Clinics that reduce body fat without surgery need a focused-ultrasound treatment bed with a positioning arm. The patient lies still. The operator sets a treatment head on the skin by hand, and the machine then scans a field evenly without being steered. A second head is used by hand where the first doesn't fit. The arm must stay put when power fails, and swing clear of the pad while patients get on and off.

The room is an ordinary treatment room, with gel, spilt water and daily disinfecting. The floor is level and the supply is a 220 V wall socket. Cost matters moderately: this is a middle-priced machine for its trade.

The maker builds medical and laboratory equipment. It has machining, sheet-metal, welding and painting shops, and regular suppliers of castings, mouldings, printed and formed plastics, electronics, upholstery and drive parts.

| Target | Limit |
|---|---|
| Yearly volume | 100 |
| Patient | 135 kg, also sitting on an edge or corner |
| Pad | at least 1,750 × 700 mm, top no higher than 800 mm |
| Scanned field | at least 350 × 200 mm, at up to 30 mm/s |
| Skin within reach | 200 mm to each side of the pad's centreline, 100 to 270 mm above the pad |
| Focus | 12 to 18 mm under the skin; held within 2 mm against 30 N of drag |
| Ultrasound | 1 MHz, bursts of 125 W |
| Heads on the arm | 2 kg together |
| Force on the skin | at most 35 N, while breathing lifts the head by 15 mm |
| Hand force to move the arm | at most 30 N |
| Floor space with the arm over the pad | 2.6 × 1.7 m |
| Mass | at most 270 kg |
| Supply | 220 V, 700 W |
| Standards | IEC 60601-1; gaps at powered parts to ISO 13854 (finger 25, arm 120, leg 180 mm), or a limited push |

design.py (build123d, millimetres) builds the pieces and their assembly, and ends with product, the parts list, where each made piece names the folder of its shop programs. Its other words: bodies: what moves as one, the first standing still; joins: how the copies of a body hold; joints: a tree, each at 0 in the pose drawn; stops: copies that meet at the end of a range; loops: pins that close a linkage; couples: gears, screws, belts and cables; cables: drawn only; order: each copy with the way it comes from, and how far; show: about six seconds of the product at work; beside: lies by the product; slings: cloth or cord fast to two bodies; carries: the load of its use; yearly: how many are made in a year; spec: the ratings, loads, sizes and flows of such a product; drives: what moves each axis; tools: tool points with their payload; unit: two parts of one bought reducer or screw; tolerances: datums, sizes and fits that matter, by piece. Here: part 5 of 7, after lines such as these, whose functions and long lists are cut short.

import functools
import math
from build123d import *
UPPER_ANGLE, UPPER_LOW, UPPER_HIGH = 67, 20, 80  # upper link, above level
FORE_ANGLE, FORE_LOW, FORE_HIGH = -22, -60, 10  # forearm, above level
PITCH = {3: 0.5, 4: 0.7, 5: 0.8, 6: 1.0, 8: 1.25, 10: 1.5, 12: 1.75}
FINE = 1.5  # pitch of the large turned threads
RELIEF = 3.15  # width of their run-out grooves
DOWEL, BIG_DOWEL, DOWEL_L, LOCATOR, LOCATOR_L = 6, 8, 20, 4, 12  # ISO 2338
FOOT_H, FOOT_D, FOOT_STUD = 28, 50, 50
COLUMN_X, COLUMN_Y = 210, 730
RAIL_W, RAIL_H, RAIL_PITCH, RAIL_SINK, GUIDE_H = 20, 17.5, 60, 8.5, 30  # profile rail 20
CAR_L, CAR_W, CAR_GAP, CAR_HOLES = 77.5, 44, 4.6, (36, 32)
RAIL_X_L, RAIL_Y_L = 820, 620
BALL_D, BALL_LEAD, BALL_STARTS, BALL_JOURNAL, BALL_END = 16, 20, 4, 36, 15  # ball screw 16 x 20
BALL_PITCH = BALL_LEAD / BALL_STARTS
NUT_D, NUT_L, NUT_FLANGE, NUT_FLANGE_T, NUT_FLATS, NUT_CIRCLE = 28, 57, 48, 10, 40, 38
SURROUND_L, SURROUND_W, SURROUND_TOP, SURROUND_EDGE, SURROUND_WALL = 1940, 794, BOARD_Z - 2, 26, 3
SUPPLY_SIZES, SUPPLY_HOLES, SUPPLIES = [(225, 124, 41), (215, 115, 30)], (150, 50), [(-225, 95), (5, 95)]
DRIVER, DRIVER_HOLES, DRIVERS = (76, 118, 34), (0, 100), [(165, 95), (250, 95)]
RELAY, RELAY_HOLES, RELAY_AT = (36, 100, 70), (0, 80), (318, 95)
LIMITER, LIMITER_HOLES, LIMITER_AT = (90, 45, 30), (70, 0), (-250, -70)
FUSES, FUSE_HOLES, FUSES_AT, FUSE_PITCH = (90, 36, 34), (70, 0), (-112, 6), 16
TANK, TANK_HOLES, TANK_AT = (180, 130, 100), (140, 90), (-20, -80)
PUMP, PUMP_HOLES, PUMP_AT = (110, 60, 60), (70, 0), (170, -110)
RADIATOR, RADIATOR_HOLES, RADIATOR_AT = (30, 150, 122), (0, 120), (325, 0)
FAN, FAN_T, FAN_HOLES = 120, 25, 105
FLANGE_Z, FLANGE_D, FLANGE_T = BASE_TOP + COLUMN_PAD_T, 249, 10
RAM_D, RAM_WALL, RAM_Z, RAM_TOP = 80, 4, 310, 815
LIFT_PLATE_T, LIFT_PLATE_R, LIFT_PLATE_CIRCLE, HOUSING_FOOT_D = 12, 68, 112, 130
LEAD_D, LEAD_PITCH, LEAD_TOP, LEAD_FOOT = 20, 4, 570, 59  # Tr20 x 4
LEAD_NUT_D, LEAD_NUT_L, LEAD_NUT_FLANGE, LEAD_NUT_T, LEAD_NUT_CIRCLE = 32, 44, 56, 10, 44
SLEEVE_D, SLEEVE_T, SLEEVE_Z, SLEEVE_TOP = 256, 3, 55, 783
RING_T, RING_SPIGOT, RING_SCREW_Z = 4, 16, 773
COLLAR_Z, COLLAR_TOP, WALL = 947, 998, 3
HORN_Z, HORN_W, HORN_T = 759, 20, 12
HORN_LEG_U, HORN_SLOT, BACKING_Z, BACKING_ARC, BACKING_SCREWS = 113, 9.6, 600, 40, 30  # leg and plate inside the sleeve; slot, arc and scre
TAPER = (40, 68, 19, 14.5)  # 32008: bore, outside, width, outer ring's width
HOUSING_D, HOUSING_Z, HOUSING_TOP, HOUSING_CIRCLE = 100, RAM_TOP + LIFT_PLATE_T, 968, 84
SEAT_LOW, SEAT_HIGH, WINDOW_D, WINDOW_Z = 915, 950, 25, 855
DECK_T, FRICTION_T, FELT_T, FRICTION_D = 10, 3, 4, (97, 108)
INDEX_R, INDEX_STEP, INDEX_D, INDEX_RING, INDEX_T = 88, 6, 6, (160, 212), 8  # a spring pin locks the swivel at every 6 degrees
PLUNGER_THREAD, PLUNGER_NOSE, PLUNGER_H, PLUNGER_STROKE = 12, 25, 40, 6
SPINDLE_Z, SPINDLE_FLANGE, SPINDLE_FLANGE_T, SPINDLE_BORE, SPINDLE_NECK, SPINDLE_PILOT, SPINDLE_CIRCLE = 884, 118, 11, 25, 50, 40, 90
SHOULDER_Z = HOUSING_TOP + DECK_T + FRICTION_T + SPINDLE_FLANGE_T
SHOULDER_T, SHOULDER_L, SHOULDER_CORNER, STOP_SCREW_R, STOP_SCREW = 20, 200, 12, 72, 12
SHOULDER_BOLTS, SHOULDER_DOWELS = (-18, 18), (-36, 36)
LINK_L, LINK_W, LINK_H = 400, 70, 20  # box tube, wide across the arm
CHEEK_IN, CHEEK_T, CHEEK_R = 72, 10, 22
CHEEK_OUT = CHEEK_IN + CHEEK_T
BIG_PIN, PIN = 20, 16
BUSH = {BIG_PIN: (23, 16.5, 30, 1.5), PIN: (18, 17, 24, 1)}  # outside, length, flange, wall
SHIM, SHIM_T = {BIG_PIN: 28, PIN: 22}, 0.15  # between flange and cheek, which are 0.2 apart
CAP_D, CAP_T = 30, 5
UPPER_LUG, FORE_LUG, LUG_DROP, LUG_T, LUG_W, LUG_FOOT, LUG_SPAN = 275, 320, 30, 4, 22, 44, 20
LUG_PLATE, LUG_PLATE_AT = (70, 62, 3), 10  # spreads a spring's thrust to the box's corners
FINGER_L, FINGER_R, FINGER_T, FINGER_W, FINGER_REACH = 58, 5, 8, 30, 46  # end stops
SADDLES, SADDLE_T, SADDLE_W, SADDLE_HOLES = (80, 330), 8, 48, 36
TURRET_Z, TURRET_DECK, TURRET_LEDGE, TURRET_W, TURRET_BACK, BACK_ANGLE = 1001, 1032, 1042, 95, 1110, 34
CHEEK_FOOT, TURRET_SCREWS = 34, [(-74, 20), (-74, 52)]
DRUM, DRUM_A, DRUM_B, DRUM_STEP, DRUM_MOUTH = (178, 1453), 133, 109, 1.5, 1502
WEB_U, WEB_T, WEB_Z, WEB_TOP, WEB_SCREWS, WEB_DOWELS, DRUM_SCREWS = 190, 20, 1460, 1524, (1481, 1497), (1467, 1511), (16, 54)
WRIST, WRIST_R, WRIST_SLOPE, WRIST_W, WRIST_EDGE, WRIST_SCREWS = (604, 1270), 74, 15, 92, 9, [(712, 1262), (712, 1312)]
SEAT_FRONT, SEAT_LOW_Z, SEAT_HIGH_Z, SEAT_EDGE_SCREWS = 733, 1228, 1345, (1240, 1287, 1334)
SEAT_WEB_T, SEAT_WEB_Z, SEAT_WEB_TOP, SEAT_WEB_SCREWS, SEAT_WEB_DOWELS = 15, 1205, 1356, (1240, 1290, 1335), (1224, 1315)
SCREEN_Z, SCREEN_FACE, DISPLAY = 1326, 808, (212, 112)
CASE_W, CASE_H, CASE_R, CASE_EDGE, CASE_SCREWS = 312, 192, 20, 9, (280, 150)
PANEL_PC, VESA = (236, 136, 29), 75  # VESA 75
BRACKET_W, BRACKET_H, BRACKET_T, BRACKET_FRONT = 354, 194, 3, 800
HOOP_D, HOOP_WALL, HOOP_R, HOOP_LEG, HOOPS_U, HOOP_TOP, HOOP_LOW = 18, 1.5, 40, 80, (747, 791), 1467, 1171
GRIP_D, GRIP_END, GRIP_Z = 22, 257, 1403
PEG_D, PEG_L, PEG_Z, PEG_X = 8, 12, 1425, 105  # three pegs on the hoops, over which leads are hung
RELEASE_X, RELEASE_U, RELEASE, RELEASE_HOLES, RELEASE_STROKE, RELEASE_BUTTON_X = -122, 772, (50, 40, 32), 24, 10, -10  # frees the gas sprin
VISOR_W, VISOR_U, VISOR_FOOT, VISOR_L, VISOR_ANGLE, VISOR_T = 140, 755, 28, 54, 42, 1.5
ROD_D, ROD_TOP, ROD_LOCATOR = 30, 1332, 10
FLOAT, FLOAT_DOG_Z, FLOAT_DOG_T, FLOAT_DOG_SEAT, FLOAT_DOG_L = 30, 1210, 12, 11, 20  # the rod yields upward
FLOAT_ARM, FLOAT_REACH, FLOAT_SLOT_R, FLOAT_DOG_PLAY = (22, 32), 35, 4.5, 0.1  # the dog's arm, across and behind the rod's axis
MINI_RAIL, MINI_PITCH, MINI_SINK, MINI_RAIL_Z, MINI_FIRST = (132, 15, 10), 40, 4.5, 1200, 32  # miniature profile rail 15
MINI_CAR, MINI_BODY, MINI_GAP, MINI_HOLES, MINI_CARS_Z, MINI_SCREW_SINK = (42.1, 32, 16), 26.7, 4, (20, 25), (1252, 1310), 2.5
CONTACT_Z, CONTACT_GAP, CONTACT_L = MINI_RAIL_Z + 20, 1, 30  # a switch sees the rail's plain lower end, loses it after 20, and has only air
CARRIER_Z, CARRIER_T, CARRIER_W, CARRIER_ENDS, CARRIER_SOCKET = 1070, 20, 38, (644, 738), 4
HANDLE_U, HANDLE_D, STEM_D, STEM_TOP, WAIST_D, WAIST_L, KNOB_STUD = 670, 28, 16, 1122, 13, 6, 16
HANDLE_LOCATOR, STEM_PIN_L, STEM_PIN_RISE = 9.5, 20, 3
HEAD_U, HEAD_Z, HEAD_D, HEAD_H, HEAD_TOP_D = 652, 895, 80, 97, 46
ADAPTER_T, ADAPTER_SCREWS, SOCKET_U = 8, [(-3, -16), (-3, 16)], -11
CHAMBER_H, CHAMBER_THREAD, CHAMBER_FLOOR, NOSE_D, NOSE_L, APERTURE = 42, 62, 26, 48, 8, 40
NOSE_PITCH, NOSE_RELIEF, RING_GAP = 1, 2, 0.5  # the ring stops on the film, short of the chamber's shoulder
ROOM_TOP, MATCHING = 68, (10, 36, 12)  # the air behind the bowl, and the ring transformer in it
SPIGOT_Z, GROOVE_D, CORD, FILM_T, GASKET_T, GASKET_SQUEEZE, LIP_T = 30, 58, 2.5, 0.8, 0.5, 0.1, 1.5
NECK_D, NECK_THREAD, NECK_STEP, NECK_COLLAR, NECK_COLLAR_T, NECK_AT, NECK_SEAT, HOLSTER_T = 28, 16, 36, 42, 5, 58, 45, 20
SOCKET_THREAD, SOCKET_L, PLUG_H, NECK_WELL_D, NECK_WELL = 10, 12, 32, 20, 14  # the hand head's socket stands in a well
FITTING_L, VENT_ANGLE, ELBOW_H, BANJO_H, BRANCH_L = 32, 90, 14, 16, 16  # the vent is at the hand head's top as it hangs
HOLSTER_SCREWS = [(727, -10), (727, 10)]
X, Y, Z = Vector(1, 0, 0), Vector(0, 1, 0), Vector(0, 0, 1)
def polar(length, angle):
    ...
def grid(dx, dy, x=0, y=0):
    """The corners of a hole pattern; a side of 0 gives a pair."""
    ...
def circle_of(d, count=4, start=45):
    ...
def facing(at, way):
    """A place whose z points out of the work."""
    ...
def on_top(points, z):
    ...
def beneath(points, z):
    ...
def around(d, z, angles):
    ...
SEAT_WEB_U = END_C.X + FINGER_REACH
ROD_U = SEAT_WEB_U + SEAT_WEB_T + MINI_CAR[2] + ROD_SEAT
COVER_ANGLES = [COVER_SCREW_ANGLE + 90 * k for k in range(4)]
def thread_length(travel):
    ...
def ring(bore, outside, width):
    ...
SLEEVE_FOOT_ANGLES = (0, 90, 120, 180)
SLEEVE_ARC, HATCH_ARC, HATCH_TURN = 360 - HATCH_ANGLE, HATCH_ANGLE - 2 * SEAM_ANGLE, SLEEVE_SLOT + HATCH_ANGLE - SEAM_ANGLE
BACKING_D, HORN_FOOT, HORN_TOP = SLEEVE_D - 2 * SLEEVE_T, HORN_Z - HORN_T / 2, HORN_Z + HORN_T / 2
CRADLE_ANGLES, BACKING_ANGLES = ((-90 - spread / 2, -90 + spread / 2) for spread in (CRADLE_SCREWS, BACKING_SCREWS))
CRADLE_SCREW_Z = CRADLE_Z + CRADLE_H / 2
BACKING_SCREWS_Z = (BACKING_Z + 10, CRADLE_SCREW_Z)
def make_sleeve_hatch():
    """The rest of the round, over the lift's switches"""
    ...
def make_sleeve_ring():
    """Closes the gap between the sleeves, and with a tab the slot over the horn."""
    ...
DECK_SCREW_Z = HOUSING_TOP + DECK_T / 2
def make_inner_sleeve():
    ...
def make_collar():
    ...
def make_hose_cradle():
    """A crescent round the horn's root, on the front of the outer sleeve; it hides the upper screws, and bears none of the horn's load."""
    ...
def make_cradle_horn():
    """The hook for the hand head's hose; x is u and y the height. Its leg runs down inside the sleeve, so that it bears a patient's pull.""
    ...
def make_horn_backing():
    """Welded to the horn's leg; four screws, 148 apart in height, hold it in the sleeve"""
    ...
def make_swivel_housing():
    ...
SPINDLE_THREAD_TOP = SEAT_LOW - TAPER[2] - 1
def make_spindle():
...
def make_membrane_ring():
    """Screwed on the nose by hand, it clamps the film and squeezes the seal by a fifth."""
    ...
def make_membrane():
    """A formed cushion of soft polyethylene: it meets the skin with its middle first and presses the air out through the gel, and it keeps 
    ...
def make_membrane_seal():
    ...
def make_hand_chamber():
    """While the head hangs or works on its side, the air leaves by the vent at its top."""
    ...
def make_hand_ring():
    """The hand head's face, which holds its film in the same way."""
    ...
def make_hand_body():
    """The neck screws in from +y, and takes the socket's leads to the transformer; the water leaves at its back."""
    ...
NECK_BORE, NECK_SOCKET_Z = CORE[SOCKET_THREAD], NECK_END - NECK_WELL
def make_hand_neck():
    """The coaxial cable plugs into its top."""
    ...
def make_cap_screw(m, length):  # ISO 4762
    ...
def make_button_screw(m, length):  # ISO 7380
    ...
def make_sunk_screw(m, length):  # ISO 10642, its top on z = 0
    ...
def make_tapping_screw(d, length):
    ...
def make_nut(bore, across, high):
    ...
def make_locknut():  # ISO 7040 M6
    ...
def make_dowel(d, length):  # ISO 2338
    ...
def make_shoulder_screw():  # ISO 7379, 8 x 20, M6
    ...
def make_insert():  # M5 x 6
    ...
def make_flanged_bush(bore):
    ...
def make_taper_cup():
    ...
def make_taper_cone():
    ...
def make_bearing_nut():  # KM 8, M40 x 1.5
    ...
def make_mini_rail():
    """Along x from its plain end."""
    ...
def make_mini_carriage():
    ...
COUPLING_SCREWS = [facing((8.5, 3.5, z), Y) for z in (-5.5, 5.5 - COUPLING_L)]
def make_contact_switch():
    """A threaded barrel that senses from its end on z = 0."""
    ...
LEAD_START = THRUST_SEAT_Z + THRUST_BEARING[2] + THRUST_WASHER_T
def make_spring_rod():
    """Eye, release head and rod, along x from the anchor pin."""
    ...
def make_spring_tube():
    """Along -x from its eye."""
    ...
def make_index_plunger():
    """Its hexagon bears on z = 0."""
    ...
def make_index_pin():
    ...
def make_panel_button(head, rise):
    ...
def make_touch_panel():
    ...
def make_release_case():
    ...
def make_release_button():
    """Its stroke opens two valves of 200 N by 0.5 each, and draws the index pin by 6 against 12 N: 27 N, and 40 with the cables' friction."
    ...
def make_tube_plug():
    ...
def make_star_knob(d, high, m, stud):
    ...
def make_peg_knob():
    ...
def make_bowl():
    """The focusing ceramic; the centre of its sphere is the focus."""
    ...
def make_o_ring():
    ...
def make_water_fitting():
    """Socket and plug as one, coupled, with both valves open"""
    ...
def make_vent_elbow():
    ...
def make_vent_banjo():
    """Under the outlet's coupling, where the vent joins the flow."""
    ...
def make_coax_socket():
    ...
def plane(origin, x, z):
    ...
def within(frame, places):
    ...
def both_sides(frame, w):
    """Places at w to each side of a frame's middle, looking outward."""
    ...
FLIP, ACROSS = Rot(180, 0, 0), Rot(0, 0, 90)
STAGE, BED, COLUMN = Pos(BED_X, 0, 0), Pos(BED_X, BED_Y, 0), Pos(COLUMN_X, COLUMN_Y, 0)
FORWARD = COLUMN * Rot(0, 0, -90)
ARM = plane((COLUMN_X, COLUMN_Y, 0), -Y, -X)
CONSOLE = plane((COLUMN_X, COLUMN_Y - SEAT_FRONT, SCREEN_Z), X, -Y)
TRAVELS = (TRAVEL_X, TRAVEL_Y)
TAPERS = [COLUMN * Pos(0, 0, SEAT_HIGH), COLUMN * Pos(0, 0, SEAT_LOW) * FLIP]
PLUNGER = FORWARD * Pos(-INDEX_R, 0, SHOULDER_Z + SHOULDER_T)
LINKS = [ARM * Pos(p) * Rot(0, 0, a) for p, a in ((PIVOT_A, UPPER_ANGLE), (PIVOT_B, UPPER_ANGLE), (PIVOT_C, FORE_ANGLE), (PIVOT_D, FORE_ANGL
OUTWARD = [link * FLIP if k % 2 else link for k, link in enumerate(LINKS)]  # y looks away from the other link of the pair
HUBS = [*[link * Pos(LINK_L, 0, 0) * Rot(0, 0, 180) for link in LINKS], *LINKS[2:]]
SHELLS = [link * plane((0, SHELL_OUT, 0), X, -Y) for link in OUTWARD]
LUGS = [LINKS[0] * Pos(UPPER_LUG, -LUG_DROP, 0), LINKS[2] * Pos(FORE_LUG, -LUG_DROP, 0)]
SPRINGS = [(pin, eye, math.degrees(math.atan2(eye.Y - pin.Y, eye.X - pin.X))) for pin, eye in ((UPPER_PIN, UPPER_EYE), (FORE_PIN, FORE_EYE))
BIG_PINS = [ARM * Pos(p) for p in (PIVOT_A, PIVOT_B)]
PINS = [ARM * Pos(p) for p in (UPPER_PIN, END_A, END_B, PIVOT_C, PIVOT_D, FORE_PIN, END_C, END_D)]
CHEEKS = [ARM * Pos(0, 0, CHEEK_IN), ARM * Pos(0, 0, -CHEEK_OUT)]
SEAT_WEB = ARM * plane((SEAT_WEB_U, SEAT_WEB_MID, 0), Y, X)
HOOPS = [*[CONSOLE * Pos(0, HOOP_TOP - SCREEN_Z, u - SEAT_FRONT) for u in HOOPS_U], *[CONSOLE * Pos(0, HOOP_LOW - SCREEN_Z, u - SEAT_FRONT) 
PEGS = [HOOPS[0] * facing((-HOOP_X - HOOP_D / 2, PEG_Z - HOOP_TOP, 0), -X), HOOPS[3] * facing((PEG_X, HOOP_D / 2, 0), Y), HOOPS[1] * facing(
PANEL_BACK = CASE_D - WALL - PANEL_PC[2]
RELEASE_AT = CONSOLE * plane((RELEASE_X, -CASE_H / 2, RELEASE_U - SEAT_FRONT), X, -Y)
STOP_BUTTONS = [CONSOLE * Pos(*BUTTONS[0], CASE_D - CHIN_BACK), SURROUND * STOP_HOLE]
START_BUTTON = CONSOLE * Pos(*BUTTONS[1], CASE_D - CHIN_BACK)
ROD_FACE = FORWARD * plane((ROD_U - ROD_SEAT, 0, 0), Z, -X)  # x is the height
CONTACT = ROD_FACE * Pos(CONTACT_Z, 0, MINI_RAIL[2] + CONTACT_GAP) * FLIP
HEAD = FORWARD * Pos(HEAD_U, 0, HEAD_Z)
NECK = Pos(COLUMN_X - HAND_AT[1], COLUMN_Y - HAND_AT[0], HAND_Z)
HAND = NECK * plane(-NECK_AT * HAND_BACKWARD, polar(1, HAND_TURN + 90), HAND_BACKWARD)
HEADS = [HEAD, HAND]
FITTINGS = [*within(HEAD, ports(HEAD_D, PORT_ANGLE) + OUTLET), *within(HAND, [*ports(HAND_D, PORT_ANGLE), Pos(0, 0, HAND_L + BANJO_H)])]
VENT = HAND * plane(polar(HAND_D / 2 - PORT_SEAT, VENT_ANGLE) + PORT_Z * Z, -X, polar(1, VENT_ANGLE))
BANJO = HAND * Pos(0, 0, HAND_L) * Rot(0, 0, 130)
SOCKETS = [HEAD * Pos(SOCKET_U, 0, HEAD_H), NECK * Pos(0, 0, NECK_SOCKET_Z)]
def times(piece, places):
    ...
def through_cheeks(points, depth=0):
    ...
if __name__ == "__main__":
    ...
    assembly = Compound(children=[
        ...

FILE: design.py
        COLUMN * Rot(0, 0, HATCH_TURN) * make_sleeve_hatch(),  # Sleeve hatch-1
        *times(make_button_screw(4, 10), within(COLUMN, around(SLEEVE_D, FLANGE_Z + FLANGE_T / 2, SLEEVE_FOOT_ANGLES))),  # Sleeve screw
        COLUMN * make_sleeve_ring(),  # Sleeve ring-1
        *times(make_tapping_screw(3.5, 13), within(COLUMN, around(SLEEVE_D, RING_SCREW_Z, COVER_ANGLES))),  # Ring screw
        COLUMN * make_hose_cradle(),  # Hose cradle-1
        *times(make_tapping_screw(3.5, 13), [COLUMN * p * FLIP for p in around(BACKING_D - 2 * SLEEVE_T - 0.1, CRADLE_SCREW_Z, CRADLE_ANGLES)]),  # Cradle screw
        ARM * Pos(0, 0, -HORN_W / 2) * make_cradle_horn(),  # Cradle horn-1
        COLUMN * Rot(0, 0, BACKING_ARC / 2) * make_horn_backing(),  # Horn backing-1
        *times(make_button_screw(4, 8), [COLUMN * p for z in BACKING_SCREWS_Z for p in around(SLEEVE_D, z, BACKING_ANGLES)]),  # Backing screw
        COLUMN * make_inner_sleeve(),  # Inner sleeve-1
        COLUMN * make_collar(),  # Collar-1
        *times(make_button_screw(4, 16), within(COLUMN, around(SLEEVE_D - 24, DECK_SCREW_Z, COVER_ANGLES))),  # Collar screw
        # Swivel
        COLUMN * make_swivel_housing(),  # Swivel housing-1
        *times(make_sunk_screw(8, 25), within(COLUMN, beneath(circle_of(LIFT_PLATE_CIRCLE), RAM_TOP))),  # Housing screw
        *times(make_taper_cup(), TAPERS),  # Swivel bearing cup
        *times(make_taper_cone(), TAPERS),  # Swivel bearing cone
        COLUMN * make_spindle(),  # Spindle-1
        COLUMN * Pos(0, 0, SEAT_LOW - TAPER[2] - 9) * make_bearing_nut(),  # Spindle nut-1
        COLUMN * Pos(0, 0, HOUSING_TOP) * make_swivel_deck(),  # Swivel deck-1
        *times(make_sunk_screw(5, 20), within(COLUMN, on_top(circle_of(HOUSING_CIRCLE), HOUSING_TOP + DECK_T))),  # Deck screw
        COLUMN * Pos(0, 0, HOUSING_TOP + DECK_T) * make_friction_ring(),  # Friction ring-1
        COLUMN * Pos(0, 0, HOUSING_TOP + DECK_T) * make_index_ring(),  # Index ring-1
        *times(make_sunk_screw(5, 16), within(COLUMN, on_top(INDEX_SCREWS, HOUSING_TOP + DECK_T + INDEX_T))),  # Index ring screw
        PLUNGER * make_index_plunger(),  # Index plunger-1
        PLUNGER * make_index_pin(),  # Index pin-1
        # Arm
        FORWARD * Pos(0, 0, SHOULDER_Z) * make_shoulder_plate(),  # Shoulder plate-1
        FORWARD * Pos(STOP_SCREW_R, 0, SHOULDER_Z + SHOULDER_T) * make_cap_screw(STOP_SCREW, 45),  # Swivel stop screw-1
        *times(make_cap_screw(8, 30), within(COLUMN, on_top(circle_of(SPINDLE_CIRCLE, start=0), SHOULDER_Z + SHOULDER_T))),  # Spindle screw
        *times(make_shoulder_cheek(), CHEEKS),  # Shoulder cheek
        *times(make_cap_screw(8, 25), through_cheeks([(u, SHOULDER_Z + SHOULDER_T / 2) for u in SHOULDER_BOLTS])),  # Shoulder screw
        *times(make_dowel(BIG_DOWEL, DOWEL_L), through_cheeks([(u, SHOULDER_Z + SHOULDER_T / 2) for u in SHOULDER_DOWELS], DOWEL_L)),  # Shoulder dowel
        *times(make_elbow_cheek(), CHEEKS),  # Elbow cheek
        ARM * plane((WEB_U - WEB_T / 2, WEB_MID, 0), Y, X) * make_elbow_web(),  # Elbow web-1
        *times(make_cap_screw(6, 20), through_cheeks([(WEB_U, z) for z in WEB_SCREWS])),  # Elbow screw
        *times(make_dowel(DOWEL, DOWEL_L), through_cheeks([(WEB_U, z) for z in WEB_DOWELS], DOWEL_L)),  # Elbow dowel
        *times(make_seat_cheek(), CHEEKS),  # Seat cheek
        SEAT_WEB * make_seat_web(),  # Seat web-1
        *times(make_cap_screw(6, 20), through_cheeks([(SEAT_WEB_U + SEAT_WEB_T / 2, z) for z in SEAT_WEB_SCREWS])),  # Seat screw
        *times(make_dowel(DOWEL, DOWEL_L), through_cheeks([(SEAT_WEB_U + SEAT_WEB_T / 2, z) for z in SEAT_WEB_DOWELS], DOWEL_L)),  # Seat dowel
        *times(make_link_tube(), LINKS),  # Link tube
        *times(make_shoulder_hub(), LINKS[:2]),  # Shoulder hub
        *times(make_link_hub(), HUBS),  # Link hub
        *times(make_flanged_bush(BIG_PIN), [p for hub in LINKS[:2] for p in both_sides(hub, hub_length(BIG_PIN) / 2)]),  # Shoulder bush
        *times(make_flanged_bush(PIN), [p for hub in HUBS for p in both_sides(hub, hub_length(PIN) / 2)]),  # Link bush
        *times(ring(BIG_PIN, SHIM[BIG_PIN], SHIM_T), [p for hub in LINKS[:2] for p in both_sides(hub, hub_length(BIG_PIN) / 2 + BUSH[BIG_PIN][3])]),  # Shoulder shim
        *times(ring(PIN, SHIM[PIN], SHIM_T), [p for hub in HUBS for p in both_sides(hub, hub_length(PIN) / 2 + BUSH[PIN][3])]),  # Link shim

        *times(make_shell_saddle(), [link * plane((s - SADDLE_T / 2, 0, 0), -Z, X) for link in OUTWARD for s in SADDLES]),  # Shell saddle
        *times(make_lug_plate(), [lug * plane((LUG_PLATE_AT, LUG_DROP - LUG_ROOT, 0), X, Y) for lug in LUGS]),  # Lug plate
        *times(make_spring_lug(), [lug * Pos(0, 0, w) for lug in LUGS for w in (LUG_SPAN / 2 - LUG_T, -LUG_SPAN / 2)]),  # Spring lug
        LINKS[1] * Rot(0, 0, 270 - (UPPER_LOW + UPPER_HIGH) / 2) * Pos(0, 0, -FINGER_W - FINGER_T / 2) * make_stop_finger(),  # Stop finger-1
        LINKS[2] * Pos(LINK_L, 0, FINGER_W - FINGER_T / 2) * Rot(0, 0, -(FORE_LOW + FORE_HIGH) / 2) * make_stop_finger(),  # Stop finger-2
        LINKS[2] * plane((sum(SADDLES) / 2, LINK_H / 2, 0), X, Y) * make_cable_plate(),  # Cable plate-1
        *times(make_shoulder_pin(), BIG_PINS),  # Shoulder pin
        *times(make_pivot_pin(), PINS),  # Pivot pin
        *times(make_pin_cap(), [*[p for pin in BIG_PINS + PINS for p in both_sides(pin, CHEEK_OUT)], COLUMN * Pos(0, 0, LEAD_FOOT) * FLIP]),  # Pin cap
        *times(make_sunk_screw(6, 16), [*[p for pin in BIG_PINS + PINS for p in both_sides(pin, CHEEK_OUT + CAP_T)], COLUMN * Pos(0, 0, LEAD_FOOT - CAP_T) * FLIP]),  # Cap screw
        *times(make_spring_rod(), [ARM * Pos(pin) * Rot(0, 0, a) for pin, _, a in SPRINGS]),  # Gas spring rod
        *times(make_spring_tube(), [ARM * Pos(eye) * Rot(0, 0, a) for _, eye, a in SPRINGS]),  # Gas spring tube
        *times(make_spring_spacer(), [p for pin, _, _ in SPRINGS for p in both_sides(ARM * Pos(pin), CHEEK_IN - SPACER_L - 0.2)]),  # Spring spacer
        *times(make_shoulder_screw(), [lug * Pos(0, 0, LUG_SPAN / 2) for lug in LUGS]),  # Spring bolt
        *times(make_locknut(), [lug * Pos(0, 0, -LUG_SPAN / 2) * FLIP for lug in LUGS]),  # Spring nut
        *times(make_top_shell(), SHELLS[::2]),  # Top shell
        SHELLS[1] * make_upper_low_shell(),  # Upper low shell-1
        SHELLS[3] * make_forearm_low_shell(),  # Forearm low shell-1
        *times(make_button_screw(4, 10), [shell * p for shell in SHELLS for p in beneath([(x, s * SADDLE_HOLES / 2) for x in SADDLES for s in (-1, 1)], 0)]),  # Shell screw
        ARM * make_turret_near(),  # Turret near-1
        ARM * make_turret_far(),  # Turret far-1
        *times(make_turret_arch(), [ARM, ARM * Rot(0, 180, 0)]),  # Turret arch
        *times(make_turret_back(), [COLUMN * Rot(0, 0, 180 + a) for a in (BACK_ANGLE, 0)]),  # Turret back
        *times(make_button_screw(4, 30), [ARM * facing((u, TURRET_DECK, s * w), Y) for u, w in TURRET_SCREWS for s in (-1, 1)]),  # Turret screw
        ARM * make_drum_near(),  # Drum near-1
        ARM * make_drum_far(),  # Drum far-1
        *times(make_drum_cap(), both_sides(ARM * Pos(*DRUM), CHEEK_IN)),  # Drum cap
        *times(make_button_screw(4, 12), [ARM * facing((WEB_U, WEB_TOP + 6, s * w), Y) for w in DRUM_SCREWS for s in (-1, 1)]),  # Drum screw
        ARM * make_wrist_near(),  # Wrist cover near-1
        ARM * make_wrist_far(),  # Wrist cover far-1
        *times(make_button_screw(4, 12), [p for at in WRIST_SCREWS for p in both_sides(ARM * Pos(*at), WRIST_W - 4)]),  # Wrist screw
        # Console
        CONSOLE * ACROSS * make_console_bracket(),  # Console bracket-1
        *times(make_hoop(), HOOPS),  # Hoop
        *times(make_tube_plug(), [hoop * facing((s * HOOP_X, -HOOP_LEG, 0), -Y) for hoop in HOOPS for s in (-1, 1)]),  # Hoop plug
        *times(make_grip(), [CONSOLE * facing((s * BRACKET_W / 2, GRIP_Z - SCREEN_Z, sum(HOOPS_U) / 2 - SEAT_FRONT), s * X) for s in (-1, 1)]),  # Grip
        *times(make_hoop_peg(), PEGS),  # Hoop peg
        *times(make_peg_knob(), [peg * Pos(0, 0, PEG_L) for peg in PEGS]),  # Peg knob
        *times(make_button_screw(5, 12), within(CONSOLE, on_top(SEAT_SCREWS, BRACKET_T))),  # Bracket screw
        CONSOLE * Pos(0, 0, PANEL_BACK) * make_touch_panel(),  # Touch panel-1
        *times(ring(4.3, 8, PANEL_BACK - BRACKET_T), within(CONSOLE, on_top(grid(VESA, VESA), BRACKET_T))),  # Panel spacer
        *times(make_cap_screw(4, 50), within(CONSOLE, beneath(grid(VESA, VESA), 0))),  # Panel screw
        CONSOLE * make_screen_case(),  # Screen case-1
        *times(make_tapping_screw(3.5, 13), within(CONSOLE, beneath(grid(*CASE_SCREWS), 0))),  # Case screw
        *times(make_panel_button(30, 22), STOP_BUTTONS),  # Stop button
        START_BUTTON * make_panel_button(22, 9),  # Start button-1
        *times(make_nut(16, 19, 3), [b * Pos(0, 0, -t) * FLIP for b, t in zip([*STOP_BUTTONS, START_BUTTON], (WALL, SURROUND_WALL, WALL))]),  # Button nut
        CONSOLE * plane((0, CASE_H / 2, VISOR_U - SEAT_FRONT), -X, Y) * make_visor(),  # Visor-1
        *times(make_tapping_screw(3.5, 13), [CONSOLE * facing((x, CASE_H / 2 + VISOR_T, z), Y) for x, z in VISOR_SCREWS]),  # Visor screw
        RELEASE_AT * make_release_case(),  # Release case-1
        RELEASE_AT * facing((RELEASE_BUTTON_X, RELEASE[1] / 2, RELEASE[2] / 2), Y) * make_release_button(),  # Release button-1
        *times(make_tapping_screw(3.5, 13), within(RELEASE_AT, on_top(grid(RELEASE_HOLES, 0), 4))),  # Release screw
        # Carrier and heads
        FORWARD * Pos(ROD_U, 0, 0) * make_carrier_rod(),  # Carrier rod-1
        ROD_FACE * Pos(MINI_RAIL_Z, 0, 0) * make_mini_rail(),  # Float rail-1
        *times(make_cap_screw(3, 12), within(ROD_FACE, on_top([(MINI_RAIL_Z + z, 0) for z in MINI_RAIL_HOLES], MINI_RAIL[2] - MINI_SINK))),  # Float rail screw
        *times(make_mini_carriage(), [ROD_FACE * Pos(z, 0, 0) for z in MINI_CARS_Z]),  # Float carriage
        *times(make_cap_screw(3, 16), within(SEAT_WEB, beneath(MINI_CAR_SCREWS, MINI_SCREW_SINK))),  # Float carriage screw
        FORWARD * Pos(ROD_U, 0, FLOAT_DOG_Z) * make_float_dog(),  # Float dog-1
        FORWARD * facing((ROD_U, -FLOAT_ARM[1], FLOAT_DOG_MID), -Y) * make_cap_screw(6, 35),  # Float dog screw-1
        CONTACT * make_contact_switch(),  # Contact switch-1
        SEAT_WEB * Pos(CONTACT_Z - SEAT_WEB_MID, 0, 0) * FLIP * make_nut(8, 13, 4),  # Contact nut-1
        *times(make_dowel(LOCATOR, LOCATOR_L), [FORWARD * Pos(u, w, z - LOCATOR_L / 2) for u, w, z in ((ROD_U, ROD_LOCATOR, ROD_Z), (HANDLE_U + HANDLE_LOCATOR, 0, HANDLE_Z))]),  # Locating pin
        FORWARD * Pos(0, 0, CARRIER_Z) * make_head_carrier(),  # Head carrier-1
        FORWARD * Pos(ROD_U, 0, CARRIER_Z) * FLIP * make_cap_screw(10, 35),  # Carrier bolt-1
        FORWARD * facing((HANDLE_U, WAIST_D / 2 + KNOB_STUD, CARRIER_Z + CARRIER_T / 2), Y) * make_star_knob(25, 18, 5, KNOB_STUD),  # Pinch knob-1
        FORWARD * Pos(0, 0, CARRIER_Z - HOLSTER_T) * make_holster(),  # Holster-1
        *times(make_cap_screw(5, 30), within(FORWARD, beneath(HOLSTER_SCREWS, CARRIER_Z - HOLSTER_T))),  # Holster screw
        FORWARD * Pos(HANDLE_U, 0, 0) * make_head_handle(),  # Head handle-1
        FORWARD * facing((HANDLE_U + STEM_D / 2 - 1, 0, CARRIER_Z + STEM_PIN_RISE), -X) * make_dowel(LOCATOR, STEM_PIN_L),  # Stem pin-1
        HEAD * Pos(0, 0, HEAD_H) * make_head_adapter(),  # Head adapter-1
        HEAD * Pos(HANDLE_U - HEAD_U, 0, HEAD_H) * FLIP * make_sunk_screw(6, 20),  # Handle screw-1
        *times(make_cap_screw(4, 16), within(HEAD, on_top(ADAPTER_SCREWS, HEAD_H + ADAPTER_T))),  # Adapter screw
        HEAD * make_head_body(),  # Head body-1
        *times(make_coax_socket(), SOCKETS),  # Coax socket
        HEAD * make_coupling_chamber(),  # Coupling chamber-1
        HEAD * make_membrane_ring(),  # Membrane ring-1
        HAND * make_hand_body(),  # Hand head body-1
        HAND * make_hand_chamber(),  # Hand head chamber-1
        HAND * make_hand_ring(),  # Hand head ring-1
        NECK * make_hand_neck(),  # Hand head neck-1
        VENT * make_vent_elbow(),  # Vent elbow-1
        BANJO * make_vent_banjo(),  # Vent banjo-1
        *times(make_bowl(), HEADS),  # Focusing ceramic
        *times(ring(*MATCHING), [h * Pos(0, 0, ROOM_TOP - MATCHING[2]) for h in HEADS]),  # Matching transformer
        *times(make_bleed_tube(), [h * Pos(0, 0, BLEED_Z) for h in HEADS]),  # Bleed tube
        *times(make_o_ring(), [h * Pos(0, 0, GROOVE_Z + RELIEF / 2) for h in HEADS]),  # Chamber seal
        *times(make_membrane(), [h * Pos(0, 0, LIP_T + FILM_T) * FLIP for h in HEADS]),  # Membrane
        *times(make_membrane_seal(), [h * Pos(0, 0, LIP_T + FILM_T) for h in HEADS]),  # Membrane seal
        *times(make_insert(), [*FITTINGS[::2], VENT]),  # Port insert
        *times(make_water_fitting(), FITTINGS),  # Water fitting
    ])


# ---------------------------------------------------------------- The product
def made(material, finish, *names, **more):
    return {name: {"folder": name.lower().replace(" ", "_"), "material": material, "finish": finish, **more} for name in names}


def bought(what, *names, **more):
    return {name: {"bought": what, **more} for name in names}


def thread(d, start, end, male=False, pitch=None):
    return {"male": male, "d": d, "pitch": pitch or PITCH[d], "from": list(start), "to": list(end)}


def fixings(points, m=4, depth=6):
    return [thread(m, (x, y, 0), (x, y, depth)) for x, y in points]


STEEL, TUBING, SHEET, ALU, STAINLESS = "mild steel S235", "structural steel S355", "steel DC01", "aluminium 6061-T6", "stainless steel 304"
FRAME_PAINT, PANEL_PAINT, ARM_PAINT = "#b9b6b2 paint", "#c9c6c1 paint", "#c4c6cd paint"
RAIL_X, RAIL_Y = (f"profile rail 20, {length} long, with two standard carriages, 17.8 kN each" for length in (RAIL_X_L, RAIL_Y_L))
BALL_X, BALL_Y = (f"ball screw and nut 16 x 20, four starts, thread {thread_length(t)} long, 5.4 kN" for t in TRAVELS)
STEPPER = "NEMA 23 closed-loop stepper motor 56 x 41, 0.55 N m, 2 A, with power-off brake 24 V 2 N m and 1000-line encoder"
FLOAT_RAIL = f"profile rail miniature 15, {MINI_RAIL[0]} long, with two standard carriages, 5.59 kN static each"
LEAD_SCREW = "lead screw Tr20 x 4 with flanged bronze nut, self-locking, ends machined"
GEAR_MOTOR = "worm gear motor 24 V 100 W 6 A, 20:1, 150 rpm, 4 N m, hollow shaft 12, with Hall pulses on two wires"
GAS_SPRING = "lockable gas spring 10/28, 336 long, stroke 60, progression 1.4, filled to 1050 N (shoulder) or 1175 N (elbow), valve travel 0.5, Bowden release head, eyes 16 and 8"
RELEASE_UNIT = "push-button release with three Bowden cables, for lockable gas springs and an indexing plunger"
INDEX_UNIT = "spring indexing plunger M12 x 1.5, hardened pin 6, stroke 6, 5 to 12 N, Bowden release, with reed contact 24 V 0.5 A that is closed while the pin is out"
CAR_THREADS = [thread(5, (x, y, GUIDE_H), (x, y, GUIDE_H - 6)) for x, y in grid(*CAR_HOLES)]
CHAMBER_MALE = [thread(CHAMBER_THREAD, (0, 0, SPIGOT_Z), (0, 0, GROOVE_Z), True, FINE)]
CHAMBER_FEMALE = [thread(CHAMBER_THREAD, (0, 0, CHAMBER_FLOOR + 1), (0, 0, GROOVE_Z - 1), False, FINE)]
NOSE_MALE = [thread(NOSE_D, (0, 0, NOSE_Z), (0, 0, NOSE_TOP - NOSE_RELIEF), True, NOSE_PITCH)]
NOSE_FEMALE = [thread(NOSE_D, (0, 0, LIP_T + NOSE_RELIEF), (0, 0, RING_H), False, NOSE_PITCH)]
BUTTON_THREAD = [thread(16, (0, 0, -12), (0, 0, 0), True, 1)]
FITTING_STUD = thread(5, (0, 0, 0), (0, 0, -4), True)

PIECES = {
    **made(TUBING, FRAME_PAINT, "Sill", "Cross tie", "Top tie", "Upright", "Beam", "Foot loop", "Outrigger", "Side rail", "Rung", "Rail bar"),
    **made(STEEL, FRAME_PAINT, "Rail bed", "Drive ledge", "Brace bar", "Foot gusset", "Heel plate", "Column pad", "Chain trough", "Lift flange", "Lift body", "Post lug", "Switch bar", "Lock pad"),
    **made(TUBING, "#d8d8d8 paint", "Link tube"),
    **made(STEEL, "#d8d8d8 paint", "Shoulder hub", "Link hub", "Shell saddle", "Lug plate", "Spring lug", "Stop finger", "Cable plate"),
    **made(STEEL, ARM_PAINT, "Cradle horn", "Horn backing"),
    **made(STEEL, "zinc steel", "Nut carrier", "Lift plate", "Limit dog", "Switch post", "Chain bracket", "Float dog"),
    **made(STEEL, "blackened steel", "Key ring"),
    **made(STEEL, "chrome", "Ram"),
    **made("steel C45", "ground steel", "Feed rod"),
    **made("steel C45", "blackened steel", "Index ring"),
    **made("steel C45", "blackened steel", "Spindle", threads=[thread(TAPER[0], (0, 0, SPINDLE_Z), (0, 0, SPINDLE_THREAD_TOP), True, FINE)]),
    **made(SHEET, PANEL_PAINT, "Front panel", "Rear panel", "Drip ledge", "Tunnel roof", "Tunnel side"),
    **made(SHEET, PANEL_PAINT, "Head end panel", "Foot end panel", folder="end_panel"),
    **made("galvanised steel DX51D", "zinc steel", "Cooling tray", "Splash wall", "Control shelf", "Control box", "Drip lid"),
    **made("ABS", "#c9c6c1 plastic", "Foot cover", "Tub end", "Surround", "Door", "Door boss"),
    **made("ABS", ARM_PAINT, "Outer sleeve", "Sleeve hatch", "Inner sleeve", "Top shell", "Upper low shell", "Forearm low shell", "Turret back", "Drum cap"),
    **made("PA12", ARM_PAINT, "Sleeve ring", "Collar", "Hose cradle", "Turret near", "Turret far", "Turret arch", "Drum near", "Drum far", "Wrist cover near", "Wrist cover far"),
    **made("PA12", "#d5d8e0 paint", "Screen case"),
    **made("acetal (POM)", "#d2cfca plastic", "Clamp disc", "Spring spacer", "Stop sleeve", "Motor guard"),
    **made("acetal (POM)", "#d2cfca plastic", "Membrane ring", threads=NOSE_FEMALE),
    **made("acetal (POM)", "#bdb48a plastic", "Hand head ring", threads=NOSE_FEMALE),
    **made(ALU, "#202022 aluminium", "Hand head neck", threads=[thread(NECK_THREAD, (0, 0, NECK_SEAT - 14), (0, 0, NECK_SEAT - RELIEF), True, FINE),
                                                                thread(SOCKET_THREAD, (0, 0, NECK_SOCKET_Z), (0, 0, NECK_SOCKET_Z - SOCKET_L - 2))]),
    **made(ALU, "aluminium", "Stage plate", "Carriage riser", "Nut riser", "Motor block", "End block", "Nut block", "Bearing retainer", "X switch strip", "Y switch strip", "Drive strap"),
    **made(ALU, "aluminium", "Guide sleeve", "Thrust housing", "Locking piece", "Swivel housing", "Swivel deck", "Carrier rod", "Head carrier", "Holster", "Head handle", "Head adapter"),
    **made(ALU, "#6f6c6a aluminium", "Shoulder plate", "Shoulder cheek", "Elbow cheek", "Elbow web", "Seat cheek", "Seat web"),
    **made(ALU, "aluminium", "Head body", threads=CHAMBER_MALE),
    **made(ALU, "aluminium", "Hand head body", threads=[*CHAMBER_MALE, thread(NECK_THREAD, (0, NECK_SEAT, NECK_AT), (0, NECK_SEAT - 16, NECK_AT), False, FINE)]),
    **made("aluminium 5052-H32", "#8b8d98 paint", "Visor"),
    **made("stainless steel 420", "ground steel", "Shoulder pin", "Pivot pin"),
    **made("stainless steel 303", "stainless steel", "Pin cap", "Clamp knob"),
    **made(STAINLESS, "polished stainless steel", "Console bracket", "Hoop", "Grip", "Hoop peg"),
    **made("PC", "#b4bfd6 plastic", "Coupling chamber", threads=CHAMBER_FEMALE + NOSE_MALE),
    **made("PC", "#bdb48a plastic", "Hand head chamber", threads=CHAMBER_FEMALE + NOSE_MALE),
    **made("PC", "clear", "Bleed tube"),
    **made("LDPE", "#d3d0d8 plastic", "Membrane"),
    **made("silicone", "#d3d0d8 rubber", "Membrane seal"),
    **made("rubber", "black rubber", "End buffer"),
    **made("felt", "grey felt", "Friction ring"),
    **made("plywood", "plywood", "Pad board"),
    **made("foam", "#d9d2b0 foam", "Pad foam"),
    **made("fabric", "#2b2c38 fabric", "Pad cover"),
    **made("FR4", "green plastic", "Head board", "Bedside board", "Screen board"),
    **bought("disposable non-woven couch sheet", "Disposable sheet", material="fabric", finish="#58bdf2 fabric", grams=60, prop=True),
    **bought(RAIL_X, "X rail", material="bearing steel", finish="ground steel", grams=1810),
    **bought(RAIL_X, "X carriage", material="bearing steel", finish="ground steel", grams=300, threads=CAR_THREADS),
    **bought(RAIL_Y, "Y rail", material="bearing steel", finish="ground steel", grams=1370),
    **bought(RAIL_Y, "Y carriage", material="bearing steel", finish="ground steel", grams=300, threads=CAR_THREADS),
    **bought(FLOAT_RAIL, "Float rail", material="stainless steel 420", finish="ground steel", grams=140),
    **bought(FLOAT_RAIL, "Float carriage", material="stainless steel 420", finish="ground steel", grams=59,
             threads=[thread(3, (x, y, MINI_CAR[2]), (x, y, MINI_CAR[2] - 4)) for x, y in grid(*MINI_HOLES)]),
    **bought("end link with cable comb, sold with its energy chain 17 x 20, radius 50", "Chain end", material="PA6-GF30", finish="black plastic", grams=8),
    **{f"{axis} ball screw": {"bought": name, "material": "bearing steel", "finish": "bright steel", "grams": round(1.54 * thread_length(t)),
                              "threads": [thread(BALL_D, (0, 0, 0), (0, 0, thread_length(t)), True, BALL_PITCH), thread(12, (0, 0, -BALL_JOURNAL), (0, 0, -22), True, 1)]}
       for axis, name, t in zip("XY", (BALL_X, BALL_Y), TRAVELS)},
    **{f"{axis} ball nut": {"bought": name, "material": "bearing steel", "finish": "grey steel", "grams": 240,
                            "threads": [thread(BALL_D, (0, 0, -NUT_FLANGE_T), (0, 0, NUT_L - NUT_FLANGE_T), False, BALL_PITCH)]} for axis, name in zip("XY", (BALL_X, BALL_Y))},
    **bought("ball screw lock nut M12 x 1 with collar", "Ball screw lock nut", material="steel", finish="blackened steel", grams=20, threads=[thread(12, (0, 0, -14), (0, 0, -6), False, 1)]),
    **bought("disc bellows of coated cloth 33 x 48, 25 to 280 long, with bonded end rings", "Screw bellows", material="fabric", finish="black fabric", grams=25),
    **bought("clamping beam coupling 25 x 30, bores 8 and 10", "Coupling", material="aluminium", finish="aluminium", grams=32,
             threads=[thread(3, (8.5, -0.5, p.position.Z), (8.5, -7, p.position.Z)) for p in COUPLING_SCREWS]),
    **bought(STEPPER, "Stepper motor", material="laminated steel", finish="black paint", grams=1000),
    **bought(STEPPER, "Stepper shaft", material="stainless steel 303", finish="ground steel", grams=25),
    **bought("BEARING 6001", "Fixed bearing inner", "Fixed bearing outer"),
    **bought("BEARING 6000", "Floating bearing inner", "Floating bearing outer"),
    **bought("external circlip DIN 471 10 x 1", "Circlip", material="spring steel", finish="blackened steel", grams=0.4, flexible=True),
    **bought("inductive proximity switch 17 x 17 x 45, front-sensing, 24 V PNP, 5 mm on all metals", "Proximity switch", material="PBT", finish="#e0a010 plastic", grams=30),
    **bought("inductive proximity switch 17 x 17 x 45, top-sensing, 24 V PNP, 5 mm", "Lift switch", material="PBT", finish="#e0a010 plastic", grams=30),
    **bought("inductive proximity switch M8 x 1, 30 long, 24 V PNP normally open, 2 mm, 200 mA", "Contact switch", material="stainless steel 303", finish="stainless steel", grams=10,
             threads=[thread(8, (0, 0, 0), (0, 0, -CONTACT_L), True, 1)]),
    **bought(LEAD_SCREW, "Lead screw", material="steel C45", finish="bright steel", grams=900,
             threads=[thread(LEAD_D, (0, 0, LEAD_START), (0, 0, LEAD_TOP), True, LEAD_PITCH), thread(6, (0, 0, LEAD_FOOT), (0, 0, LEAD_FOOT + 14))]),
    **bought(LEAD_SCREW, "Lead nut", material="bronze", finish="bronze", grams=320, threads=[thread(LEAD_D, (0, 0, -LEAD_NUT_T), (0, 0, LEAD_NUT_L - LEAD_NUT_T), False, LEAD_PITCH)]),
    **bought(GEAR_MOTOR, "Lift motor", material="zinc and steel", finish="black paint", grams=1700),
    **bought(GEAR_MOTOR, "Lift worm wheel", material="bronze", finish="bronze", grams=240),
    **bought("single-direction axial ball bearing 12 x 28 x 11, 13.3 kN, greased", "Thrust bearing seat", "Thrust bearing runner", material="bearing steel 100Cr6", finish="ground steel", grams=17),
    **bought("hardened and ground thrust washer 12 x 25 x 5", "Thrust washer", material="steel C45", finish="ground steel", grams=15),
    **bought("wrapped composite bush 80 x 85 x 40", "Guide bush", material="steel strip with bronze and PTFE lining", finish="tin-plated steel", grams=200),
    **bought("rod wiper 80 x 93, NBR", "Wiper", material="rubber NBR", finish="black rubber", grams=10),
    **bought("taper roller bearing 32008, 40 x 68 x 19", "Swivel bearing cup", material="bearing steel 100Cr6", finish="ground steel", grams=89),
    **bought("taper roller bearing 32008, 40 x 68 x 19", "Swivel bearing cone", material="bearing steel 100Cr6", finish="ground steel", grams=181),
    **bought("self-locking bearing nut KM 8, M40 x 1.5", "Spindle nut", material="steel", finish="blackened steel", grams=85, threads=[thread(40, (0, 0, 0), (0, 0, 9), False, FINE)]),
    **bought("flanged composite bush 20 x 23 x 16.5, flange 30", "Shoulder bush", material="steel strip with bronze and PTFE lining", finish="tin-plated steel", grams=16),
    **bought("flanged composite bush 16 x 18 x 17, flange 24", "Link bush", material="steel strip with bronze and PTFE lining", finish="tin-plated steel", grams=8),
    **bought("shim ring DIN 988 20 x 28 x 0.15", "Shoulder shim", material="steel", finish="bright steel", grams=0.4),
    **bought("shim ring DIN 988 16 x 22 x 0.15", "Link shim", material="steel", finish="bright steel", grams=0.2),
    **bought(GAS_SPRING, "Gas spring rod", material="steel", finish="chrome", grams=170),
    **bought(GAS_SPRING, "Gas spring tube", material="steel", finish="black paint", grams=230),
    **bought(RELEASE_UNIT, "Release case", material="PA6", finish="#9aa2b4 plastic", grams=70),
    **bought(RELEASE_UNIT, "Release button", material="PA6", finish="black plastic", grams=6),
    **bought(INDEX_UNIT, "Index plunger", material="steel", finish="blackened steel", grams=55, threads=[thread(PLUNGER_THREAD, (0, 0, 0), (0, 0, -PLUNGER_NOSE), True, FINE)]),
    **bought(INDEX_UNIT, "Index pin", material="hardened shaft steel", finish="ground steel", grams=9),
    **bought("shoulder screw ISO 7379 8 x 20, M6", "Spring bolt", material="steel", finish="blackened steel", grams=15, threads=[thread(6, (0, 0, -LUG_SPAN), (0, 0, -LUG_SPAN - 11), True)]),
    **bought("rigid steel machine foot M12 x 50, base 50, 450 kg", "Levelling foot", material="zinc steel", finish="zinc steel", grams=230, threads=[thread(12, (0, 0, FOOT_H), (0, 0, FOOT_H + FOOT_STUD), True)]),
    **bought("medical isolating transformer 220 V to 220 V, 800 VA, potted toroid with thermal fuse", "Transformer", material="steel and copper", finish="black plastic", grams=6500, threads=fixings([(0, 0)], 8, 20)),
    **bought("inrush current limiter 220 V 16 A, 15 ohm with bypass relay and thermal fuse, M4 inserts", "Inrush limiter", material="PA6 V0", finish="grey plastic", grams=110, threads=fixings(grid(*LIMITER_HOLES))),
    **bought("blade fuse block 32 V, four ways with lid, fuses 15 A, 7.5 A, 2 A and 1 A, M4 inserts", "Fuse block", material="PA6 V0", finish="black plastic", grams=90, threads=fixings(grid(*FUSE_HOLES))),
    **bought("enclosed power supply 24 V 600 W, 25 A, 225 x 124 x 41", "Power supply", material="aluminium", finish="aluminium", grams=950, threads=fixings(grid(*SUPPLY_HOLES))),
    **bought("enclosed power supply 48 V 200 W, 4.4 A, 215 x 115 x 30", "Amplifier supply", material="aluminium", finish="aluminium", grams=660, threads=fixings(grid(*SUPPLY_HOLES))),
    **bought("closed-loop stepper driver 24 to 50 V, 2 A at most, with brake output and following-error alarm", "Stepper driver", material="aluminium", finish="black paint", grams=280, threads=fixings(grid(*DRIVER_HOLES))),
    **bought("two-channel safety relay 24 V, three contacts of 16 A, on a foot with M4 inserts", "Safety relay", material="PA6", finish="#e8c010 plastic", grams=250, threads=fixings(grid(*RELAY_HOLES))),
    **bought("coolant tank 2 l with level switch and temperature sensor, push-in ports for tube 6, M4 inserts, filled", "Tank", material="HDPE", finish="white plastic", grams=2300, threads=fixings(grid(*TANK_HOLES))),
    **bought("water pump 24 V 12 W, 2 l/min, 0.3 bar at most, with flow switch, push-in ports for tube 6, M4 inserts", "Pump", material="PA6-GF30", finish="black plastic", grams=450, threads=fixings(grid(*PUMP_HOLES))),
    **bought("water radiator for a 120 mm fan, push-in ports for tube 6", "Radiator", material="aluminium", finish="black paint", grams=420,
             threads=fixings(grid(*RADIATOR_HOLES)) + [thread(4, (-RADIATOR[0] / 2, y, z), (7 - RADIATOR[0] / 2, y, z)) for y, z in grid(FAN_HOLES, FAN_HOLES, 0, RADIATOR[2] / 2)]),
    **bought("fan 24 V 3 W, 120 x 25", "Fan", material="PBT", finish="black plastic", grams=140),
    **bought("IEC C14 inlet with filter, two-pole switch and two fuses T5A, 250 V 6 A", "Mains inlet", material="PA6 V0", finish="black plastic", grams=70),
    **bought("latching red mushroom stop switch 16 mm, turn to release, 2 NC, 24 V 3 A", "Stop button", material="PA6", finish="#a3243c plastic", grams=16, threads=BUTTON_THREAD),
    **bought("push button 16 mm, green, 1 NO, 24 V", "Start button", material="PA6", finish="#7fa596 plastic", grams=10, threads=BUTTON_THREAD),
    **bought("self-sealing bulkhead quick coupling M16 x 1, push-in port for tube 6", "Filler coupling", material="acetal (POM)", finish="white plastic", grams=12, threads=BUTTON_THREAD),
    **bought("medical foot switch, hold to run, 1 NO, 24 V, IPX8, with lead", "Foot switch", material="PA6 and steel", finish="#55555a plastic", grams=320),
    **bought("circular panel socket M16 x 1, two poles, IP67, with its plug", "Pedal socket", material="brass", finish="nickel", grams=35, threads=BUTTON_THREAD),
    **bought("panel nut M16 x 1", "Button nut", "Filler nut", "Socket nut", material="brass", finish="nickel", grams=3, threads=[thread(16, (0, 0, 0), (0, 0, 3), False, 1)]),
    **bought("touch panel 9.4 inch, 24 V 8 W, RS-485, VESA 75", "Touch panel", material="glass and aluminium", finish="#55566a plastic", grams=850, threads=fixings(grid(VESA, VESA), 4, 10)),
    **bought("aluminium spacer 4.3 x 8 x 40", "Panel spacer", material="aluminium", finish="aluminium", grams=4),
    **bought("domed ribbed push-in plug for tube 18 x 1.5, chromed", "Hoop plug", material="ABS", finish="chrome", grams=2),
    **bought("flat ribbed push-in plug for tube 40 x 40 x 2", "Frame plug", material="LDPE", finish="black plastic", grams=7),

    **bought("star knob 25 with stud M5 x 16", "Pinch knob", material="PA6 and steel", finish="#c8c8c8 plastic", grams=14, threads=[thread(5, (0, 0, 0), (0, 0, -KNOB_STUD), True)]),
    **bought("knurled knob 16 with stud M4 x 6", "Peg knob", material="PA6 and steel", finish="black plastic", grams=3, threads=[thread(4, (0, 0, 0), (0, 0, -6), True)]),
    **bought("focusing piezoceramic bowl 50, radius 60, centre hole 6, 1 MHz, wraparound electrodes, insulated", "Focusing ceramic", material="PZT ceramic", finish="silver", grams=32),
    **bought("potted ferrite ring transformer 36 x 10 x 12, 1 MHz, 150 W, 50 to 2.5 ohm, with series tuning coil", "Matching transformer", material="ferrite and copper", finish="black plastic", grams=45),
    **bought("coaxial bulkhead socket 50 ohm, M10, IP67, with its plug", "Coax socket", material="brass", finish="#55555a nickel", grams=22, threads=[thread(SOCKET_THREAD, (0, 0, 0), (0, 0, -SOCKET_L), True)]),
    **bought("quick coupling M5, self-sealing on both sides, with its plug for tube 6", "Water fitting", material="nickel-plated brass", finish="black plastic", grams=14, threads=[FITTING_STUD]),
    **bought("push-in swivel elbow M5, tube 4", "Vent elbow", material="nickel-plated brass", finish="black plastic", grams=4, threads=[FITTING_STUD]),
    **bought("push-in banjo M5 male to M5 female, tube 4", "Vent banjo", material="nickel-plated brass", finish="black plastic", grams=6, threads=[FITTING_STUD, thread(5, (0, 0, BANJO_H), (0, 0, BANJO_H - 5))]),
    **bought("ORING 58x2.5", "Chamber seal", material="rubber EPDM"),
    **bought("STANDOFF M3x10", "Standoff"),
    **bought("INSERT M5x6", "Port insert"),
    **bought("knurled rivet nut M4, countersunk head, hole 6, grip 0.5 to 3", "Rivet nut", material="steel", finish="zinc steel", grams=1, threads=[thread(4, (0, 0, -4.5), (0, 0, -9))]),
    **bought("quick-fit open rubber grommet, hole 20, bore 15, sheet 1.5", "Grommet", material="rubber", finish="black rubber", grams=2),
    **bought("STUD M4x12", "Earth stud"),
    **bought("serrated flange nut M4, class 8, zinc plated", "Earth nut", material="steel", finish="zinc steel", grams=1.5, threads=[thread(4, (0, 0, 0), (0, 0, 4.6))]),
    **bought("ISO4035 M8x1", "Contact nut"),
    **bought("ISO4035 M12", "Foot nut"),
    **bought("ISO7040 M6", "Spring nut"),
    **bought("ISO2338 4x12", "Locating pin"),
    **bought("ISO2338 4x20", "Stem pin"),
    **bought("ISO2338 6x20", "Elbow dowel", "Seat dowel"),
    **bought("ISO2338 8x20", "Shoulder dowel"),
    **bought("ISO4762 M3x6", "Board screw"),
    **bought("ISO4762 M3x10", "Coupling screw"),
    **bought("ISO4762 M3x12", "Float rail screw"),
    **bought("ISO4762 M3x16", "Float carriage screw"),
    **bought("ISO4762 M4x10", "Retainer screw"),
    **bought("ISO4762 M4x12", "Motor screw"),
    **bought("ISO4762 M4x16", "Adapter screw"),
    **bought("ISO4762 M4x50", "Panel screw"),
    **bought("ISO4762 M5x12", "Ball nut screw"),
    **bought("ISO4762 M5x16", "X rail screw", "Y rail screw"),
    **bought("ISO4762 M5x20", "Lead nut screw"),
    **bought("ISO4762 M5x30", "Y carriage screw", "Holster screw"),
    **bought("ISO4762 M6x20", "X nut block screw", "Elbow screw", "Seat screw"),
    **bought("ISO4762 M6x30", "Y nut block screw", "Key ring screw"),
    **bought("ISO4762 M6x35", "Float dog screw"),
    **bought("ISO4762 M6x65", "Lift motor screw"),
    **bought("ISO4762 M8x25", "Shoulder screw"),
    **bought("ISO4762 M8x30", "Lock screw", "Spindle screw"),
    **bought("ISO4762 M8x50", "Pinch screw"),
    **bought("ISO4762 M10x20", "Column bolt"),
    **bought("ISO4762 M10x30", "Post screw"),
    **bought("ISO4762 M10x35", "Carrier bolt"),
    **bought("ISO4762 M12x30", "Feed rod bolt"),
    **bought("ISO4762 M12x45", "Swivel stop screw"),  # class 12.9
    **bought("ISO7380 M3x20", "Switch screw"),  # low heads, which the lift's dog passes
    **bought("ISO7380 M4x6", "Cooling screw", "Unit screw"),
    **bought("ISO7380 M4x8", "Earth screw", "Chain screw", "Backing screw"),
    **bought("ISO7380 M4x10", "Rear panel screw", "Tunnel screw", "Tray screw", "Tub screw", "Strip screw", "Sleeve screw", "Shell screw", finish="stainless steel"),
    **bought("ISO7380 M4x12", "Foot cover screw", "Surround screw", "Drum screw", "Wrist screw", finish="stainless steel"),
    **bought("ISO7380 M4x16", "Door screw", "Collar screw", finish="stainless steel"),
    **bought("ISO7380 M4x30", "Fan screw", "Turret screw"),
    **bought("ISO7380 M5x12", "Bracket screw"),
    **bought("ISO7380 M6x10", "Guide screw"),
    **bought("ISO7380 M8x16", "Transformer screw"),
    **bought("ISO10642 M4x16", "Guard screw"),
    **bought("ISO10642 M5x20", "X carriage screw", "Deck screw"),
    **bought("ISO10642 M5x16", "Index ring screw"),
    **bought("ISO10642 M6x16", "Block screw", "Strap screw", "Cap screw"),
    **bought("ISO10642 M6x20", "Thrust screw", "Handle screw"),
    **bought("ISO10642 M8x25", "Housing screw"),
    **bought("TAPPING 2.9x9.5", "Inlet screw"),
    **bought("TAPPING 3.5x9.5", "Box screw", "Splash screw"),
    **bought("TAPPING 3.5x13", "Ring screw", "Cradle screw", "Case screw", "Visor screw", "Release screw"),
    **bought("TAPPING 4.2x9.5", "End panel screw", "Lid screw"),
    **bought("TAPPING 4.2x38", "Clamp screw"),
    **bought("TAPPING 4.8x13", "Pad screw"),
}


def each(name, *numbers):
    """Copies by their numbers; a pair is a run, and no number is the only copy."""
    runs = [range(n[0], n[1] + 1) if isinstance(n, tuple) else [n] for n in numbers or [1]]
    return [f"{name}-{k}" for run in runs for k in run]


def only(*names):
    return [f"{name}-1" for name in names]


def xyz(v):
    return [round(c, 3) + 0.0 for c in Vector(v)]


def on_arm(p, w=0):
    return Vector(COLUMN_X - w, COLUMN_Y - tuple(p)[0], tuple(p)[1])


def rising(angle):
    """The way that points forward along the arm, so many degrees above level."""
    return on_arm(polar(1, angle)) - on_arm((0, 0))


def screw_set(k, axis):
    return [f"{axis} ball screw-1", *each("Fixed bearing inner", 2 * k - 1, 2 * k), *each("Coupling screw", 2 * k - 1, 2 * k), *[f"{name}-{k}" for name in ("Floating bearing inner", "Circlip", "Ball screw lock nut", "Coupling", "Stepper shaft")]]


def shims_of(bushes):
    """One lies on each bush's flange."""
    return [bush.replace("bush", "shim") for bush in bushes]


def link_set(k):
    """What every link has: tube, both hubs with their bushes, shims, saddles, and the shell's screws."""
    first = each("Shoulder hub", k) + each("Shoulder bush", 2 * k - 1, 2 * k) if k < 3 else each("Link hub", k + 2) + each("Link bush", 2 * k + 3, 2 * k + 4)
    far = each("Link hub", k) + each("Link bush", 2 * k - 1, 2 * k)
    return each("Link tube", k) + first + far + shims_of(first[1:] + far[1:]) + each("Shell saddle", 2 * k - 1, 2 * k) + each("Shell screw", (4 * k - 3, 4 * k))


def capped(first, last):
    return each("Pin cap", (first, last)) + each("Cap screw", (first, last))


BODIES = {
    "frame": only("Sill"),
    "x screw": screw_set(1, "X"),
    "stage": only("Stage plate", "X ball nut", "Y ball nut", "Nut riser", "Chain bracket") + each("Carriage riser", 1, 2) + each("Nut block", 1, 2) + each("Ball nut screw", (1, 8)) + each("Chain end", 2, 3)
    + each("Chain screw", (3, 6), 9, 10) + [c for axis in "XY" for name, count in (("carriage", 4), ("carriage screw", 16), ("nut block screw", 4)) for c in each(f"{axis} {name}", (1, count))],
    "bed": only("Y switch strip", "Screw bellows", "Motor guard", "Surround", "Pad board", "Pad foam", "Pad cover", "Disposable sheet", "Clamp disc", "Clamp knob", "Clamp screw") + each("Side rail", 1, 2) + each("Rung", (1, 4))
    + each("Rail bar", 1, 2) + each("Y rail", 1, 2) + each("Y rail screw", (1, 22)) + each("Drive strap", 1, 2) + each("Strap screw", (1, 8)) + each("Block screw", (7, 12))
    + [f"{name}-2" for name in ("Motor block", "End block", "Floating bearing outer", "Bearing retainer", "Stepper motor")] + each("Fixed bearing outer", 3, 4) + each("Retainer screw", (5, 8))
    + each("End buffer", 3, 4) + each("Motor screw", (5, 8)) + each("Strip screw", 3, 4) + each("Proximity switch", (4, 6)) + each("Switch screw", (7, 12)) + each("Surround screw", (1, 8)) + each("Pad screw", (1, 8))
    + each("Rivet nut", (29, 36)) + each("Stop button", 2) + each("Button nut", 2) + each("Chain end", 4) + each("Chain screw", 7, 8) + each("Guard screw", (1, 4)),
    "y screw": screw_set(2, "Y"),
    "lift screw": only("Lead screw", "Lift worm wheel", "Thrust bearing runner", "Thrust washer") + each("Fixed bearing inner", 5) + capped(21, 21),
    "ram": only("Ram", "Lead nut", "Nut carrier", "Lift plate", "Switch post", "Limit dog", "Stop sleeve", "Inner sleeve", "Collar", "Swivel housing", "Swivel deck", "Friction ring", "Index ring")
    + each("Post screw", 1, 2) + each("Swivel bearing cup", 1, 2) + [c for name in ("Lead nut screw", "Collar screw", "Housing screw", "Deck screw", "Index ring screw") for c in each(name, (1, 4))],
    "index pin": only("Index pin"),
    "shoulder": only("Spindle", "Spindle nut", "Shoulder plate", "Swivel stop screw", "Index plunger", "Pivot pin", "Turret near", "Turret far") + capped(1, 6)
    + [c for name in ("Swivel bearing cone", "Shoulder cheek", "Shoulder pin", "Spring spacer", "Turret arch", "Turret back") for c in each(name, 1, 2)] + [c for name in ("Spindle screw", "Shoulder screw", "Shoulder dowel", "Turret screw") for c in each(name, (1, 4))],
    "upper tie": link_set(1) + each("Spring lug", 1, 2) + only("Lug plate", "Spring bolt", "Spring nut", "Top shell"),
    "upper arm": link_set(2) + only("Stop finger", "Upper low shell"),
    "elbow": only("Elbow web", "Drum near", "Drum far") + each("Drum cap", 1, 2) + each("Elbow cheek", 1, 2) + each("Pivot pin", (2, 6)) + capped(7, 16) + each("Spring spacer", 3, 4)
    + [c for name in ("Elbow screw", "Elbow dowel", "Drum screw") for c in each(name, (1, 4))],
    "forearm": link_set(3) + each("Spring lug", 3, 4) + [f"{name}-2" for name in ("Lug plate", "Spring bolt", "Spring nut", "Top shell", "Stop finger")] + only("Cable plate"),
    "forearm tie": link_set(4) + only("Forearm low shell"),
    "seat": only("Seat web", "Wrist cover near", "Wrist cover far", "Console bracket", "Touch panel", "Screen case", "Stop button", "Start button", "Visor", "Release case", "Release button", "Contact switch", "Contact nut")
    + [c for name in ("Seat cheek", "Float carriage", "Grip", "Visor screw", "Release screw") for c in each(name, 1, 2)] + each("Hoop peg", (1, 3)) + each("Peg knob", (1, 3))
    + [c for name in ("Seat dowel", "Wrist screw", "Hoop", "Panel spacer", "Panel screw", "Case screw") for c in each(name, (1, 4))]
    + each("Float carriage screw", (1, 8)) + each("Hoop plug", (1, 8)) + each("Seat screw", (1, 6)) + each("Bracket screw", (1, 6)) + each("Pivot pin", 7, 8) + capped(17, 20) + each("Button nut", 1, 3),
    # Both heads are counted to the carrier, though either comes out for use by hand
    "carrier": only("Carrier rod", "Float rail", "Float dog", "Float dog screw", "Head carrier", "Carrier bolt", "Pinch knob", "Holster", "Head handle", "Stem pin", "Head adapter", "Handle screw", "Head body", "Coupling chamber", "Membrane ring",
                    "Hand head body", "Hand head chamber", "Hand head ring", "Hand head neck", "Vent elbow", "Vent banjo") + each("Float rail screw", (1, 3)) + each("Water fitting", (1, 4)) + each("Port insert", (1, 3))
    + [c for name in ("Locating pin", "Holster screw", "Adapter screw", "Coax socket", "Focusing ceramic", "Matching transformer", "Bleed tube", "Chamber seal", "Membrane", "Membrane seal") for c in each(name, 1, 2)],
    "upper spring rod": each("Gas spring rod", 1),
